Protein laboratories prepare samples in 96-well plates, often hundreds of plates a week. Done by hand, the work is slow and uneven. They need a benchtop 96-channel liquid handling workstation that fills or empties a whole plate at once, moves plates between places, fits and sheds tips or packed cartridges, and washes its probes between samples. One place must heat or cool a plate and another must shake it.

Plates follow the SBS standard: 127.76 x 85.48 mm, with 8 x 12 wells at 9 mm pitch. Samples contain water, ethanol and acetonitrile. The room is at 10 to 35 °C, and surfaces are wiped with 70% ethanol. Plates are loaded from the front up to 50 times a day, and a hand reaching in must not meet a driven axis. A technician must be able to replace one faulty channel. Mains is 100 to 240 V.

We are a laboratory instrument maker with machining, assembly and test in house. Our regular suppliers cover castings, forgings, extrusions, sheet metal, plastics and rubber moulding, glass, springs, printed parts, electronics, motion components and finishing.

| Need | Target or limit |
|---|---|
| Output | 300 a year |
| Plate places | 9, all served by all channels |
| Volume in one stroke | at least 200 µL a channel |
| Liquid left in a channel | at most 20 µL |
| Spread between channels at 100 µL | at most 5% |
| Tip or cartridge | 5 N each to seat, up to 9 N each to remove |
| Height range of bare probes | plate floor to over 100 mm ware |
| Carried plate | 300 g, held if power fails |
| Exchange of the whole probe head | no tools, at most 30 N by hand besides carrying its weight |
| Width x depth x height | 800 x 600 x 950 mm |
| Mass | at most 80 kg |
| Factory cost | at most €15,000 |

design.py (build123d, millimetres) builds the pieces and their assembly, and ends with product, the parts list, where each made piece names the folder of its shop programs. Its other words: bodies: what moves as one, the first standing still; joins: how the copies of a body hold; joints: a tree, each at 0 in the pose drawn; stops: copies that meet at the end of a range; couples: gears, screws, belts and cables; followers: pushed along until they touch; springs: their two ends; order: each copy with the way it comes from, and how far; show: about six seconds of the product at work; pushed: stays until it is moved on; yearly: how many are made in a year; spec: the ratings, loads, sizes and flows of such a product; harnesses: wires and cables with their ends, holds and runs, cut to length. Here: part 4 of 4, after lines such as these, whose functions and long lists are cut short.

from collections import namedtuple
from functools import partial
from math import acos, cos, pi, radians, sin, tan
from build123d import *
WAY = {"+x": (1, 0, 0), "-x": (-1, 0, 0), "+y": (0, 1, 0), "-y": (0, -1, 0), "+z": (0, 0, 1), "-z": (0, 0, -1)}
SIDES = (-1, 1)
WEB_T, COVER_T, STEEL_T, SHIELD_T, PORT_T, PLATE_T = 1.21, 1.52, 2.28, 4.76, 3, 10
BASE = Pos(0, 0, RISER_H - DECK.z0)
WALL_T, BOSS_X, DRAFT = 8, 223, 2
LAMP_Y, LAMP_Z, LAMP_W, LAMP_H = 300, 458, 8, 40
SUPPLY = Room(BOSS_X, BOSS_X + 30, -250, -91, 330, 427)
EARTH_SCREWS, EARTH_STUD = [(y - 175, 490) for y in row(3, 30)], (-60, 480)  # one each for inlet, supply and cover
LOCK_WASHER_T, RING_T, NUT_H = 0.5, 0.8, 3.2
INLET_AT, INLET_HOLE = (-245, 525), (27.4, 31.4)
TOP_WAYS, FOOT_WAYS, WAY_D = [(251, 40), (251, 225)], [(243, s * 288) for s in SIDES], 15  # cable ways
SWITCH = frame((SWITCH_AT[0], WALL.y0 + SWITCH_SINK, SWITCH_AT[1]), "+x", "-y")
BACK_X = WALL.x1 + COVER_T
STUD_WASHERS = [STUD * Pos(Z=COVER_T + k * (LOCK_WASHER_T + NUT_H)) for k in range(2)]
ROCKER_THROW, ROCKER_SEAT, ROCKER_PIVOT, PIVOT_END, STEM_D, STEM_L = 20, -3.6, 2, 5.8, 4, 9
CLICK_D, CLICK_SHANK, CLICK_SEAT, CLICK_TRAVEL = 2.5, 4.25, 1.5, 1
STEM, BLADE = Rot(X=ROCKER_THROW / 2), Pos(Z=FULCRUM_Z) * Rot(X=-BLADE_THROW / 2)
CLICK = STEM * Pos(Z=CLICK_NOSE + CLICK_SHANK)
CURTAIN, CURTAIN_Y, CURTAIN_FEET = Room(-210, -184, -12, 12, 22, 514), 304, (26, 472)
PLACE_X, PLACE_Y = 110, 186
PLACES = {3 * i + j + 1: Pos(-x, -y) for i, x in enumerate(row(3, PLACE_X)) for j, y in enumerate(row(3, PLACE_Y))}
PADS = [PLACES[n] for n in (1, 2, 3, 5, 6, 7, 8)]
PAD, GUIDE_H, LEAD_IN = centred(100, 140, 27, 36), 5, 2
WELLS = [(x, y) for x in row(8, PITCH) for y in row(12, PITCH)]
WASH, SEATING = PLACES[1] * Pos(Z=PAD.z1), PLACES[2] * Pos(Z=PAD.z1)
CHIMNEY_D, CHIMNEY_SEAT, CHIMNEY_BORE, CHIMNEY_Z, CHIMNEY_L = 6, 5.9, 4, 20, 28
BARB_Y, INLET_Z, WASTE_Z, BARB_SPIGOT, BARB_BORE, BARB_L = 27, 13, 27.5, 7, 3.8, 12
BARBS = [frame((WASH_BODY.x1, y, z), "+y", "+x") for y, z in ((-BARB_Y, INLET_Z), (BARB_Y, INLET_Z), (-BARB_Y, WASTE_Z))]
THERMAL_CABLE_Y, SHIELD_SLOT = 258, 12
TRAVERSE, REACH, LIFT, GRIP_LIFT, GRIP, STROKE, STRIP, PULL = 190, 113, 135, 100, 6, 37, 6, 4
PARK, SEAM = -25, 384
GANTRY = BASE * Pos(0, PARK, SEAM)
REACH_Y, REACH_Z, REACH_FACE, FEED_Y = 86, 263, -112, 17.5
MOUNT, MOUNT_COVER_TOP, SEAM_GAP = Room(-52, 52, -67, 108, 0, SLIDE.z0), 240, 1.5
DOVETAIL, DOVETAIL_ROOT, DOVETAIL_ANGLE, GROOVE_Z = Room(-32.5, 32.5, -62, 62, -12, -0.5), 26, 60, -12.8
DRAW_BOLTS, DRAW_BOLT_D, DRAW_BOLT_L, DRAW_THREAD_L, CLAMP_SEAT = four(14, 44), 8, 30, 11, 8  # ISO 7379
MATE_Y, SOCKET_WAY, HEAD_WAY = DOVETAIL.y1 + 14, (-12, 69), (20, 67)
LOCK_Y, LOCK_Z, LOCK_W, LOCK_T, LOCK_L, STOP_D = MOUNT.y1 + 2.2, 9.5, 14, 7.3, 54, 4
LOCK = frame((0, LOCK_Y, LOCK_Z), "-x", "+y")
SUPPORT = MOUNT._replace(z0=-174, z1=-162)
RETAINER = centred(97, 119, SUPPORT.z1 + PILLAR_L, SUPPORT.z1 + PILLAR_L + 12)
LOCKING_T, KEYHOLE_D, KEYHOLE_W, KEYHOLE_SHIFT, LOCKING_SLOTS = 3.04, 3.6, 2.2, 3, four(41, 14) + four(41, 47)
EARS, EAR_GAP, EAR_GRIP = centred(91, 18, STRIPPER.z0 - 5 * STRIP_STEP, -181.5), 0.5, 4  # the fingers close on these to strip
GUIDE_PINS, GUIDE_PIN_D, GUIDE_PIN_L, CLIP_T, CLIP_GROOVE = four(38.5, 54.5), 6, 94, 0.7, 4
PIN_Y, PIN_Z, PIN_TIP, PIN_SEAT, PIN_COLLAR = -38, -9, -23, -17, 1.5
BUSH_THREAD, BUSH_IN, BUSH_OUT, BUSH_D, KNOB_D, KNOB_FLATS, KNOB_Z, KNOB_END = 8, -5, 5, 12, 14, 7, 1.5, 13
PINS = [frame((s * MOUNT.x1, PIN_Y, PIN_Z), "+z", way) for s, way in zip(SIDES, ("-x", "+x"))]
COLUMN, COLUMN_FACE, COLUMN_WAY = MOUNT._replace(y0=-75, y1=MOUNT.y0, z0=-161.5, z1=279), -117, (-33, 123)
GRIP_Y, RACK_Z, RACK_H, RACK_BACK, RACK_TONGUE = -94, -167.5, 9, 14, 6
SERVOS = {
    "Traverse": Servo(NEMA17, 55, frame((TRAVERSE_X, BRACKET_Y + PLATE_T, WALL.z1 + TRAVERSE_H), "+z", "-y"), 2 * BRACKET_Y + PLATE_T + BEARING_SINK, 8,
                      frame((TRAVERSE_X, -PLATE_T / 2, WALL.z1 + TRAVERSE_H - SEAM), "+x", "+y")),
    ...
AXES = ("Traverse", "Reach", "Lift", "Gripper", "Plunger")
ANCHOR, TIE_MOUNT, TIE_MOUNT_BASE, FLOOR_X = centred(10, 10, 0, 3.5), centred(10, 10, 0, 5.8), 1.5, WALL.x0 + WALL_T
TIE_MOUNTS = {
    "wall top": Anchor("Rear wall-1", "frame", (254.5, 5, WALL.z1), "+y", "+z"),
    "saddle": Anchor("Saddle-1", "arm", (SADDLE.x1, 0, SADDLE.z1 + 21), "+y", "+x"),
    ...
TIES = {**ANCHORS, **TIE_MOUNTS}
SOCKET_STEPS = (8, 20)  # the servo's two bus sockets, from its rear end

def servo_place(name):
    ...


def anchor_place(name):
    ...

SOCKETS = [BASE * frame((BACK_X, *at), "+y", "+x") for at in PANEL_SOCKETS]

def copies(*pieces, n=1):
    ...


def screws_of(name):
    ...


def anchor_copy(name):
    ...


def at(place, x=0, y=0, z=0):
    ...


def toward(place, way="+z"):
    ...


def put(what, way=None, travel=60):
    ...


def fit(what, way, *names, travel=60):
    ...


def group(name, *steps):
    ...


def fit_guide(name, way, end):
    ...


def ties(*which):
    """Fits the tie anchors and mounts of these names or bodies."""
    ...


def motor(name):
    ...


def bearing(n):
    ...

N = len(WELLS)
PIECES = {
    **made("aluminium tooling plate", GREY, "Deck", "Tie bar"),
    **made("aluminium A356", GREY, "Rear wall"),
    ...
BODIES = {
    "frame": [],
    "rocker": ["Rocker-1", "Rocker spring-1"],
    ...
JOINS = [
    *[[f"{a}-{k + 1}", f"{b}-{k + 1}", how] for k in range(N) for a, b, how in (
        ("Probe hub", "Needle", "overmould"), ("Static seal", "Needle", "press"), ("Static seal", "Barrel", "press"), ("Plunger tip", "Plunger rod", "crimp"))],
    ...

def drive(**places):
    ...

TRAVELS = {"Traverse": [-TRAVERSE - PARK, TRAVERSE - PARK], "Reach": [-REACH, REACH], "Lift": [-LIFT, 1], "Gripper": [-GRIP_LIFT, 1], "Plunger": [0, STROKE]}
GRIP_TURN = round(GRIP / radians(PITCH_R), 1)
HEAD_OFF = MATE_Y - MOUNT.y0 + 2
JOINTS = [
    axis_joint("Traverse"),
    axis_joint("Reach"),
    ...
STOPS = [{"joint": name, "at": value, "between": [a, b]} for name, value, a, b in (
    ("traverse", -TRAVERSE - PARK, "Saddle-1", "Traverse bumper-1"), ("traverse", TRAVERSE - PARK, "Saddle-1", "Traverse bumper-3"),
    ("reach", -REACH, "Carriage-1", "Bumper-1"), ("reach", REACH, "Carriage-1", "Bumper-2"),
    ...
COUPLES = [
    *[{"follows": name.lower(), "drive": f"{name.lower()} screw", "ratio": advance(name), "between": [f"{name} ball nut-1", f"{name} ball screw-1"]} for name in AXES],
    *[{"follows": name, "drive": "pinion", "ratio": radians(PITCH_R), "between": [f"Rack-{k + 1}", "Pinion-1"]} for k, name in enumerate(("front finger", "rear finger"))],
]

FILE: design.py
SPRINGS = [
    *[{"copy": f"Clamp spring-{k + 1}", "from": ["mount", at(GANTRY, x, y, CLAMP_SEAT)], "to": ["dovetail", at(GANTRY, x, y, DOVETAIL.z1 + DRAW_BOLT_L)]}
      for k, (x, y) in enumerate(DRAW_BOLTS)],
    *[{"copy": f"Stripper spring-{k + 1}", "from": ["head", at(GANTRY, x, y, SUPPORT.z1)], "to": ["stripper", at(GANTRY, x, y, RETAINER.z0 - CLIP_T)]}
      for k, (x, y) in enumerate(GUIDE_PINS)],
    *[{"copy": f"Pin spring-{k + 1}", "from": ["head", at(GANTRY * PINS[k], z=BUSH_IN)], "to": [name, at(GANTRY * PINS[k], z=PIN_SEAT + PIN_COLLAR)]}
      for k, name in enumerate(("front pin", "rear pin"))],
    {"copy": "Rocker spring-1", "from": ["rocker", at(BASE * SWITCH * STEM, z=CLICK_SEAT)], "to": ["rocker plunger", at(BASE * SWITCH * CLICK)]},
]

ORDER = sum([
    # Base and electrics; the earth screws and nut go in only once their ring terminals are on
    put("Deck"), fit("Rear wall", "+z", "wall"), fit(copies("Foot", n=2), "-z", "foot"),
    put("Skirt-1", "-y"), fit("Skirt-2", "+y", "skirt"), put("Riser-1", "+y"), put("Riser-2", "-y"),
    [{"put": screws_of("riser")[3 * k:3 * k + 3], "path": [[0, 0, -30], [0, -60 * s, 0]]} for k, s in enumerate(SIDES)],
    fit("Power supply", "+x", "supply"), fit("Controller board", "+x", "board"), fit(copies("Earth lock washer", n=3), "+x", "earth"),
    put(copies("Power switch", "Rocker", "Rocker plunger", "Rocker spring", "Contact blade"), "-y"), put(copies("Status lamp", n=2), "+x"), ties("frame"),
    # Traverse
    fit("Cable fence", "+z", "fence"), fit_guide("Traverse", "+z", "+y"), fit_guide("Front", "-x", "+y"),
    group("saddle", put("Saddle"), fit("Arm plate", "+z", "arm plate"), put("Bumper-2", "-x")),
    fit("@saddle", "+z", "Traverse block"), fit("Traverse ball nut", "-y", "Traverse nut"), fit(copies("Tail bracket", "Motor bracket"), "+z", "bracket"),
    fit(motor("Traverse"), "+y", "Traverse motor", travel=520), put(bearing(1), "-y"),
    put(copies("Traverse bumper", n=2), "+y"), put(copies("Traverse bumper", n=4)[2:], "-y"),
    # Reach
    fit("Beam", "-x", "beam rear"), fit_guide("Reach", "-z", "-x"), ties("arm"),
    group("carriage", put("Carriage"), fit("Spine", "-z", "spine"), fit("Reach ball nut", "-x", "Reach nut")),
    fit("@carriage", "-z", "Reach block"), fit("Reach bracket", "-z", "reach bracket"), put("Bumper-1", "+x"),
    fit(motor("Reach"), "-x", "Reach motor", travel=320), put(bearing(2), "+x", 20),
    # Lift and mount
    fit_guide("Lift", "-x", "-z"), fit("Lift stop", "-x", "lift stop"), fit("Slide plate", "-x", "Lift block"),
    group("lift drive", put("Servo shelf-1"), fit(motor("Lift"), "+z", "Lift motor", travel=170), put("Lift lug", "-z", 170), fit("Lift ball nut", "-z", "Lift nut", travel=170)),
    fit("@lift drive", "-x", "Lift shelf", "lug"),
    group("lock shaft", put("Lock shaft"), put("Drag ring", "+y")),
    group("mount", put("Mount plate"), fit("@lock shaft", "+y", "lock keeper", travel=130), put("Stop pin", "+y"), put("Dovetail", "-z"), fit("Head socket", "-z", "socket"),
          put(copies("Clamp spring", n=4), "+z"), put(copies("Shoulder screw", n=4), "+z")),
    fit("@mount", "-z", "slide"), ties("carriage", "slide", "slide front"),
    # Gripper
    group("finger drive", put(copies("Finger motor", "Finger shaft")), put("Pinion", "-z"), put("Set screw-8", "+x"), fit("Gripper body", "-z", "Finger motor"),
          fit("Gripper slider", "+z", "slider foot"), fit_guide("Front finger", "-x", "-x"), fit_guide("Rear finger", "+x", "+x"),
          fit(copies("Rack", n=2), "-z", "Front finger block", "Rear finger block"), fit("Pinion guard", "-z", "rack stop"),
          fit("Front finger", "-x", "front finger"), fit("Rear finger", "+x", "rear finger"),
          put(["Finger pad-1", "Finger pad-2"], "+x", 20), put(["Finger pad-3", "Finger pad-4"], "-x", 20),
          fit("Gripper yoke", "+z", "slider top"), fit("Gripper ball nut", "-z", "Gripper nut")),
    group("gripper drive", put("Gripper shelf"), fit(motor("Gripper"), "+z", "Gripper motor", travel=150)),
    fit("Column plate", "-y", "column"), fit_guide("Gripper", "-y", "+z"), fit("Gripper stop", "-y", "gripper stop"), put("Bumper-4", "+z"),
    fit("@finger drive", "-y", "Gripper block", travel=150), fit("@gripper drive", "+z", "Gripper shelf", travel=400), ties("column", "yoke"),
    # Tie bar and covers
    fit("Tie bar", "-x", "beam front"), fit("Tie foot", "-x", "Front block", "tie foot"), put("Fascia", "-x"),
    fit("Spine cover", "+x", "spine cover"), fit("Mount cover", "+y", "mount front", "mount left", travel=200),
    fit("Gripper cover", "-y", "front column", "rear column"), fit("Arm cover", "+z", "right arm", "left arm", travel=140),
    # Head; each probe is screwed in, and each plunger pushed in, on its own
    group("probes", put(copies("Needle", n=N)), put(copies("Probe hub", n=N), "+z"), put(copies("Static seal", n=N), "+z")),
    group("plungers", put(copies("Plunger rod", n=N)), put(copies("Plunger tip", n=N), "-z")),
    group("plunger motor", put("Servo shelf-2"), fit(motor("Plunger"), "-z", "Plunger motor", travel=100), ties("head")),
    group("plunger drive", put("Left end plate"), fit_guide("Plunger", "-y", "+z"), fit("Drive plate", "-y", "Plunger block"), put("Bumper-3", "+z"),
          fit("Plunger ball nut", "-z", "Plunger nut"), fit("@plunger motor", "-z", "Plunger shelf", travel=160)),
    group("retainer", put("Retaining plate"), put("Barrel cushion", "-z")),
    group("head", put("Support plate"), put("@probes", "-z"), put(copies("Barrel", n=N), "+z"), fit(copies("Pillar", n=4), "+z", "pillar foot"),
          put(copies("Stripper spring", n=4), "+z", 80), put(copies("Guide pin", n=4), "+z", 110), put(["E-clip-1", "E-clip-2"], "-x"), put(["E-clip-3", "E-clip-4"], "+x"),
          fit("@retainer", "+z", "pillar top"), put("@plungers", "+z", 80),
          [{"put": ["Locking plate-1"], "path": [[-KEYHOLE_SHIFT, 0, 0], [0, 0, 30]]}],
          fit("@plunger drive", "+z", "locking", travel=100), fit("Right end plate", "-y", "head foot"), fit("Head top plate", "+z", "head top"),
          fit("Head plug", "+z", "plug"), fit("Stripper plate", "-z", "stripper"), fit("Head web-1", "-x", "front web"), fit("Head web-2", "+x", "rear web"),
          fit("Head cover", "+y", "front head", travel=190), fit("Head back cover", "+x", "rear head", "head back"), fit("Side tab", "+y", "tab")),
    put("@head", "+y", 200), fit("Head lock", "+y", "lock"),
    *[put(f"{piece}-{k + 1}", way) for k, way in enumerate(("-x", "+x")) for piece in ("Retainer pin", "Pin spring", "Pin bush", "Pin knob")],
    # Deck ware and guards
    put(copies("Plate pad", n=7) + ["Thermal station-1"], "+z"), fit(copies("Shaker", "Shaker table") + copies("Shaker corner", n=4), "+z", "place"),
    put(copies("Set screw", n=7), "-y", 10),
    group("wash station", put("Wash basin"), put(copies("Chimney", n=N), "+z"), put(copies("Hose barb", n=3), "+x"), put("Wash gasket", "-z"), fit("Wash foot", "-z", "wash")),
    put("@wash station", "+z"), put("Seating station", "+z"),
    fit(copies("Post clamp", n=2), "-x", "clamp"),
    *[group(f"{side} post", put(f"{side.title()} post"), put([f"Clinch nut-{k}" for k in flank], way, 10), put([f"Clinch nut-{k}" for k in front], "+x"))
      for side, way, flank, front in (("right", "+y", (1, 2, 3, 4), (5, 6)), ("left", "-y", (9, 10, 11, 12), (7, 8)))],
    put("@right post", "-x"), put("@left post", "-x"), fit("Foot guard", "-z", "post"),
    fit(copies("Curtain receiver", "Curtain emitter") + copies("Receiver bracket", "Emitter bracket", n=2), "+x", "curtain"),
    group("back", put("Back cover"), put(copies("Mains inlet", "Stop socket", "Host socket"), "+x"), put(copies("Socket nut", n=2), "-x"),
          put("Earth stud", "+x"), *[put(copy, "-x") for copy in ("Earth lock washer-4", "Earth nut-1", "Earth lock washer-5", "Earth nut-2")]),
    fit("@back", "+x", "back"), fit("Rear shield", "+x", "rear shield"), put("Hood", "+z", 140),
    fit("Side shield-1", "-y", "right shield", "right ear"), fit("Side shield-2", "+y", "left shield", "left ear"),
    put(copies("Port cover", n=3), "-y"), put(copies("Port cover", n=6)[3:], "+y"),
    put(copies("Port washer", n=9), "-y"), fit(copies("Port washer", n=18)[9:], "+y", "port"),
    put(copies("Port nut", n=9), "+y", 15), put(copies("Port nut", n=18)[9:], "-y", 15), put("Front shield", "-x"),
    fit("Roof", "+z", "front shield", "hood", travel=190),
], [])


# Wiring

fixed, riding = partial(at, BASE), partial(at, GANTRY)


def harness(name, after, ends, *runs, **content):
    stations = [station for run in runs for station in (run["via"] if isinstance(run, dict) else run)]
    holds = {key: {"tie": anchor_copy(key), "at": at(anchor_place(key), z=(TIE_MOUNT if key in TIE_MOUNTS else ANCHOR).z1 + 2.8), "along": WAY[tie.along]}
             for key, tie in TIES.items() if key in stations}
    return {"name": name, "after": after, "ends": ends, "holds": holds, "runs": list(runs), **content}


def end(on, by, point, out, across="+y", **more):
    return {"on": on, "by": by, "at": point, "out": WAY[out], "row": WAY[across], **more}


def outside(point, out):
    return {"by": "open", "at": point, "out": WAY[out]}


def header(ref, **more):
    return {"board": "Controller board-1", "ref": ref, **more}


def socket(name, k):
    servo, place = SERVOS[name], servo_place(name)
    return {"on": f"{name} motor-1", "by": "Micro-Fit 2x2", "at": at(place, servo.face.width / 2, 0, SOCKET_STEPS[k] - servo.length),
            "out": toward(place, "+x"), "row": toward(place, "+y"), "keyed": "the two sockets are wired in parallel"}


def bus(a, b, *servos):
    """Drive power for these servos, and the two-wire line."""
    amps = round(sum(SERVOS[name].face.watts for name in servos) / 24, 1)
    wires = (("TRAVERSE" if "Traverse" in servos else "ARM", "AWG20 red", amps), ("GND", "AWG20 black", amps),
             ("BUS_A", "AWG26 white", 0.1), ("BUS_B", "AWG26 blue", 0.1))
    return [[net, f"{a}.{k + 1}", f"{b}.{k + 1}", f"{size} silicone", load] for k, (net, size, load) in enumerate(wires)]


def leads(a, b, **colours):
    return [[net, f"{a}.{k + 1}", f"{b}.{k + 1}", f"AWG26 {colour}", 0.1] for k, (colour, net) in enumerate(colours.items())]


def braided(*via):
    return {"via": list(via), "cover": "braid"}


def guard_harness(s, side, bar, plugs, nets):
    """The cable of a curtain bar, which loops out under the deck, and the leads of the lamp on its side."""
    loop = [fixed(x, s * y, z) for x, y, z in ((-150, 310, 22), (-132, 330, 10), (-123, 345, -22), (-141, 345, -68), (-182, 328, -112), (-188, 285, -142), (-145, 258, -148))]
    cores = [[net, str(k + 1), str(k + 1), colour, 0.2] for k, (net, colour) in enumerate(zip(nets, ("brown", "blue", "black", "white")))]
    ends = {"bar": end(bar, "lead", fixed(CURTAIN.x1, s * CURTAIN_Y, 29), "+x"), "board": header(plugs[0], fitted_in_place=True),
            "lamp": end(f"Status lamp-{(s + 3) // 2}", "lead", fixed(FLOOR_X + 3, s * LAMP_Y, LAMP_Z + LAMP_H / 2 + 3), "+z"),
            "driver": header(plugs[1], keyed="both lamps are driven alike")}
    to_board, to_driver = ((138, "middle", 158), (145, "lamp middle", 135, "lamp end", 110)) if s < 0 else ((170,), (175,))
    return [harness(f"{side.title()} curtain", bar, {key: ends[key] for key in ("bar", "board")},
                    ["bar", 372, *loop, f"{side} toe", 119, f"{side} sole", 119, f"{side} heel", 112, f"{side} ankle", 167, fixed(243, s * 289, 10),
                     f"{side} leg", 141, f"{side} knee", 160, fixed(220, s * 275, 315), f"{side} arch", *to_board, "board"],
                    cables=[{"kind": f"{len(nets)}x0.25 cable black", "d": 4.8, "from": "board", "to": "bar", "cores": cores}]),
            harness(f"{side.title()} lamp", "Tie foot-1", {key: ends[key] for key in ("lamp", "driver")}, ["lamp", 115, f"{side} lamp", *to_driver, "driver"],
                    wires=leads("driver", "lamp", red="+24V_AUX", black="LAMP"))]


SHAKER_LOOP = [(-84, -342, 11), (-60, -358, 9), (-34, -354, -2), (-32, -344, -24), (-58, -336, -40), (-127, -334, -44), (-165, -324, -56), (-182, -296, -64),
               (-176, -266, -70), (-148, -262, -74), (-105, -295, -75)]

HARNESSES = [
    harness("Mains", "Curtain emitter-1",
            {"inlet": end("Mains inlet-1", "spade 4.8", fixed(BACK_X - 19, *INLET_AT), "-x", pitch=8),
             "switch": end("Power switch-1", "spade 4.8", at(BASE * SWITCH, z=-14), "+y", "+z", pitch=8),
             "supply": end("Power supply-1", "ferrule", fixed(BOSS_X + 15, SUPPLY.y0 + 25, SUPPLY.z1), "+z", pitch=8),
             "earth": end("Earth screw-1", "ring M4", fixed(BOSS_X + LOCK_WASHER_T, *EARTH_SCREWS[0]), "-z", "+x"),
             "bond": end("Earth screw-2", "ring M4", fixed(BOSS_X + LOCK_WASHER_T, *EARTH_SCREWS[1]), "-z", "+x")},
            ["inlet", 80, fixed(222, -228, 520), "mains", 59, "supply"], ["mains", 75, "switch"], ["mains", 65, "earth"], ["supply", 80, "bond"],
            wires=[[net, a, b, f"0.75 mm2 {colour} 600 V", 2] for net, a, b, colour in (
                ("L", "inlet.1", "switch.1", "brown"), ("L switched", "switch.2", "supply.1", "brown"), ("N", "inlet.2", "supply.2", "blue"),
                ("PE", "inlet.3", "earth.1", "green-yellow"), ("PE", "bond.1", "supply.3", "green-yellow"))]),
    harness("Cover bond", "Curtain emitter-1", {"wall": end("Earth screw-3", "ring M4", fixed(BOSS_X + LOCK_WASHER_T, *EARTH_SCREWS[2]), "+y", "+x"),
                                                "cover": end("Earth stud-1", "ring M4", at(BASE * STUD_WASHERS[1], z=LOCK_WASHER_T), "-y", "-x")},
            ["wall", 120, fixed(242, -105, 520), "cover"], wires=[["PE", "wall.1", "cover.1", "0.75 mm2 green-yellow"]]),
    harness("Supply", "Tie foot-1", {"supply": end("Power supply-1", "ferrule", fixed(BOSS_X + 15, SUPPLY.y1 - 20, SUPPLY.z1), "+z", pitch=8), "board": header("J1")},
            ["supply", 85, "feed", 80, "board"], wires=[["VIN", "supply.1", "board.1", "AWG18 red", 6.2], ["GND", "supply.2", "board.2", "AWG18 black", 6.2]]),
    *[harness(name, "Curtain emitter-1", {"board": header(ref), "socket": end(f"{name} socket-1", "lead", at(place, z=-10), "-x", pitch=2)},
              ["board", 120, "socket"], wires=leads("board", "socket", **nets)) for place, (name, ref, nets) in zip(SOCKETS, (
                  ("Stop", "J9", dict(brown="CURTAIN1", white="LOOP1", yellow="CURTAIN2", grey="LOOP2", red="+24V_AUX", black="GND")),
                  ("Host", "J8", dict(white="HOST_A", blue="HOST_B", black="GND"))))],
    *guard_harness(-1, "right", "Curtain receiver-1", ("J4", "J6"), ("+24V_AUX", "GND", "CURTAIN1", "CURTAIN2")),
    *guard_harness(1, "left", "Curtain emitter-1", ("J5", "J7"), ("+24V_AUX", "GND")),
    harness("Traverse", "Tie foot-1", {"board": header("J2", keyed="J2 and J3 are wired in parallel"), "servo": socket("Traverse", 1)},
            ["board", 125, "traverse"], braided("traverse", 230, fixed(*TOP_WAYS[1], 570), fixed(*TOP_WAYS[1], 640), fixed(236, 262, 662), "servo"), wires=bus("board", "servo", "Traverse")),
    harness("Reach", "Tie foot-1", {"board": header("J3", keyed="J2 and J3 are wired in parallel"), "servo": socket("Reach", 1)},
            ["board", 72, "riser", 120, fixed(*TOP_WAYS[0], 572), fixed(254.5, TOP_WAYS[0][1], 590), "wall top"],
            braided("wall top", 290, fixed(254.5, -115, 597), fixed(254.5, -140, 616), fixed(254.5, -115, 635), "saddle"),
            {"via": ["saddle", 158, riding(254.5, 23.5, 251), riding(241, 23.5, 251), riding(241, 23.5, 227), riding(191, 23.5, 227), riding(189, FEED_Y + 1, 260), "beam rear"],
             "dressed": True},
            ["beam rear", 75.5, "beam third", 105.5, "beam second", 93.5, "beam front", 70, "servo"], wires=bus("board", "servo", "Reach", "Lift", "Gripper", "Finger", "Plunger")),
    harness("Lift", "Tie foot-1", {"before": socket("Reach", 0), "servo": socket("Lift", 0)},
            ["before", 150, riding(-159, -35, 263), "beam side", 147, "beam loop", 182, riding(91, -50.5, 277), riding(106, -50.5, 262), riding(91, -50.5, 248),
             "carriage", 135, riding(-10, -25, 236), riding(-16, 30, 232), "servo"], wires=bus("before", "servo", "Lift", "Gripper", "Finger", "Plunger")),
    harness("Mount", "Tie foot-1", {"before": socket("Lift", 1), "servo": socket("Gripper", 0),
                                    "splice": {"by": "splice", "body": "mount", "at": riding(-15, 0, 100), "along": WAY["+z"]},
                                    "socket": end("Head socket-1", "lead", riding(*SOCKET_WAY, DOVETAIL.z1), "+z", "+y", pitch=2)},
            ["before", 165, riding(-12, 20, 220), riding(5, -28, 222), riding(45, -29, 222), "spine top", 91, "spine loop", 145, riding(42, -28.5, 78), riding(24, -28.5, 100),
             "slide", 105, riding(8, -30, 194), riding(-12, -18, 176), "slide front", 41, "splice"],
            ["splice", 135, "socket"], ["splice", 135, riding(-22, -22, 80), riding(COLUMN_WAY[0], COLUMN.y1, COLUMN_WAY[1]), "servo"],
            wires=bus("before", "splice", "Gripper", "Finger", "Plunger") + bus("splice", "socket", "Plunger") + bus("splice", "servo", "Gripper", "Finger")),
    harness("Finger", "Tie foot-1", {"before": socket("Gripper", 1), "servo": socket("Finger", 0)},
            ["before", 130, riding(-44, -86, 85), "column", 115, riding(-46, -84, -15), riding(-37, -93, -26), riding(-28.5, -103, -15), "yoke"],
            {"via": ["yoke", 215, riding(-28.6, -103, 76), riding(-45, -110, 76), riding(-45, -110, -60), riding(-38, GRIP_Y, -88), "servo"], "dressed": True},
            wires=bus("before", "servo", "Finger")),
    harness("Head", "Head plug-1", {"plug": end("Head plug-1", "lead", riding(17, MATE_Y + 7, -7), "+x", "+y", pitch=2), "servo": {**socket("Plunger", 1), "fitted_in_place": True}},
            {"via": ["plug", 112, riding(25, MATE_Y + 7, -7), riding(*HEAD_WAY, -7), riding(*HEAD_WAY, -22), riding(25, HEAD_WAY[1], -80), "head"], "dressed": True},
            ["head", 55, riding(38, 72, -130), "servo"], wires=bus("plug", "servo", "Plunger")),
    harness("Shaker", "Front shield-1", {"shaker": end("Shaker-1", "lead", at(BASE * PLACES[9], 28, PAD.y0 - 3, 10), "-y", "+x"), "control": outside(fixed(275, -250, -120), "-x")},
            {"via": ["shaker", 479, *[fixed(*point) for point in SHAKER_LOOP], "shaker front"], "dressed": True}, ["shaker front", 151, "shaker rear", 208, "control"],
            cables=[{"kind": "4x0.14 cable black", "d": 3.6, "from": "shaker", "to": "control", "amps": 0.5}]),
    harness("Thermal station", "Front shield-1", {"station": end("Thermal station-1", "lead", at(BASE * PLACES[4], 0, 66, 10), "+y", "+x"), "control": outside(fixed(285, THERMAL_CABLE_Y, 4), "-x")},
            ["station", 327, fixed(40, 295, 4), fixed(170, 275, 4), fixed(205, THERMAL_CABLE_Y, 4), "control"],
            cables=[{"kind": "4x0.75 cable black", "d": 6.5, "from": "station", "to": "control", "amps": 4}]),
    *[harness(f"Wash hose {k + 1}", "Front shield-1", {"barb": end(f"Hose barb-{k + 1}", "fitting", at(BASE * WASH * barb, z=BARB_L), "+x"),
                                                       "pump": {"by": "open", "at": at(BASE * WASH * barb, 0, -32, 135), "out": [-0.9, 0, 0.4]}},
              ["barb", 129, "pump"], cables=[{"kind": "white silicone hose 9x6", "d": 9, "from": "barb", "to": "pump"}])
      for k, barb in enumerate(BARBS)],
]


def act(name, moved, to, grip, point, by, *curve):
    return {"act": name, "joint": moved, "from": 0, "to": to, "grip": grip, "at": point, "hold": "Deck-1", "by": by, "curve": curve, "source": "worked"}


SPEC = {
    "size": [505, 670, 860], "grams": 76000, "volts": 230, "watts": 150,
    "mates": [["Plate pad-3", "SBS nest"], ["Wash foot-1", "SBS plate"], ["Seating station-1", "SBS plate"], ["Seating station-1", "wells 96"],
              ["Seating station-1", "tip hole 200"], ["Probe hub-1", "tip cone 200"], ["Support plate-1", "pitch 9"]],
    "wetted": copies("Needle", "Static seal", "Barrel", "Plunger tip", "Probe hub", "Wash basin", "Wash foot", "Chimney", "Hose barb"),
    "meets": ["water", "ethanol", "acetonitrile"], "range_c": [4, 40],
    "work": [*[{"drive": f"{name.lower()} screw", "by": "motor", "out": name.lower(), "travel": TRAVELS[name][1] - TRAVELS[name][0], "newtons": newtons, "rated": rated}
               for name, newtons, rated in zip(AXES, (60, 40, 480, 170, 500), (400, 400, 550, 180, 400))],
             {"drive": "pinion", "by": "motor", "out": "rear finger", "travel": GRIP, "newtons": 8, "rated": 180}],
    "loads": [{"on": "Seating station-1", "newtons": 480, "way": [0, 0, -1]}, {"joint": "lift", "newtons": 480}, {"in": "Barrel-1", "bar": 3}],
    "flows": [{"of": "water", "bar": 0.1, "in": at(BASE * WASH * BARBS[0], z=10), "out": at(BASE * WASH, *WELLS[0], CHIMNEY_Z + CHIMNEY_L - 2), "bore": 3.5}],
    "acts": [
        act("key press", "rocker", ROCKER_THROW, "Rocker-1", at(BASE * SWITCH, 0, 6, 4.8), ["Rocker spring-1", ["Rocker plunger-1", "Contact blade-1"]],
            (0, 3.9), (7, 3.3), (10, 1.1), (13, -1), (19.5, -1.5), (ROCKER_THROW, 3.3)),
        {"act": "plate in nest", "mate": "microplate", "from": 0, "to": GUIDE_H, "at": at(BASE * PADS[2], z=PAD.z1), "hold": "Plate pad-3",
         "by": ["rubbing on the lead-ins"], "curve": [(0, 0), (LEAD_IN, 1), (GUIDE_H - 0.5, 0.3), (GUIDE_H, 2)], "source": "worked"},
        act("pull retainer pin", "front pin.slide", PULL, "Pin knob-1", at(GANTRY * PINS[0], z=KNOB_END - 1), ["Pin spring-1"], (0, 2.2), (PULL, 4.2)),
        act("twist retainer pin", "front pin.turn", 90, "Pin knob-1", at(GANTRY * PINS[0], z=KNOB_END - 1), ["Pin spring-1", "friction of the spring's ends on their seats"], (0, 3), (90, 2)),
        act("turn head lock", "head lock", 90, "Head lock-1", at(GANTRY * LOCK, 0, 7 - LOCK_L, LOCK_T), ["Clamp spring-1", ["Lock shaft-1", "Dovetail-1"], ["Drag ring-1", "Mount plate-1"]],
            (0, 2), (17, 2), (20, 15), (74, 12), (80, 0), (90, 6)),
        act("slide head off", "head", HEAD_OFF, "Head cover-1", riding(MOUNT.x0 - COVER_T, 60, -25), [["Head top plate-1", "Dovetail-1"], "bought plug"],
            (0, 22), (5, 15), (125, 14), (HEAD_OFF, 0))],
}

product = {
    "name": "Automated 96-channel liquid handling workstation",
    "yearly": 300,
    "pieces": PIECES, "bodies": BODIES, "joins": JOINS, "joints": JOINTS, "stops": STOPS, "couples": COUPLES, "springs": SPRINGS,
    "followers": [{"joint": "stripper", "between": ["Stripper plate-1", "Rear finger-1"], "toward": 1}, {"joint": "dovetail", "between": ["Dovetail-1", "Lock shaft-1"], "toward": 1},
                  {"joint": "contact blade", "between": ["Contact blade-1", "Rocker-1"], "pushed": True},  # the plunger tips it a little before the stem does
                  {"joint": "rocker plunger", "between": ["Rocker plunger-1", "Contact blade-1"], "toward": -1}],
    "order": ORDER, "harnesses": HARNESSES, "spec": SPEC,
    "show": [{"move": move, "seconds": seconds} for move, seconds in (
        (drive(traverse=PLACE_Y - PARK, reach=PLACE_X), 0.8), (drive(lift=-100), 0.6), (drive(plunger=35), 0.7), (drive(lift=0), 0.6),  # draw at the wash station
        (drive(traverse=-PLACE_Y - PARK, reach=0), 1.1), (drive(lift=-130), 0.7), (drive(plunger=0), 0.7), (drive(lift=-55), 0.4),  # dispense at place 6
        ({"pinion": GRIP_TURN * EAR_GRIP / GRIP}, 0.2), (drive(gripper=-STRIP), 0.3), (drive(gripper=0), 0.2), ({"pinion": 0}, 0.2),  # strip
        (drive(gripper=-GRIP_LIFT), 0.6), ({"pinion": GRIP_TURN / 2}, 0.3))],  # grip a plate there
}
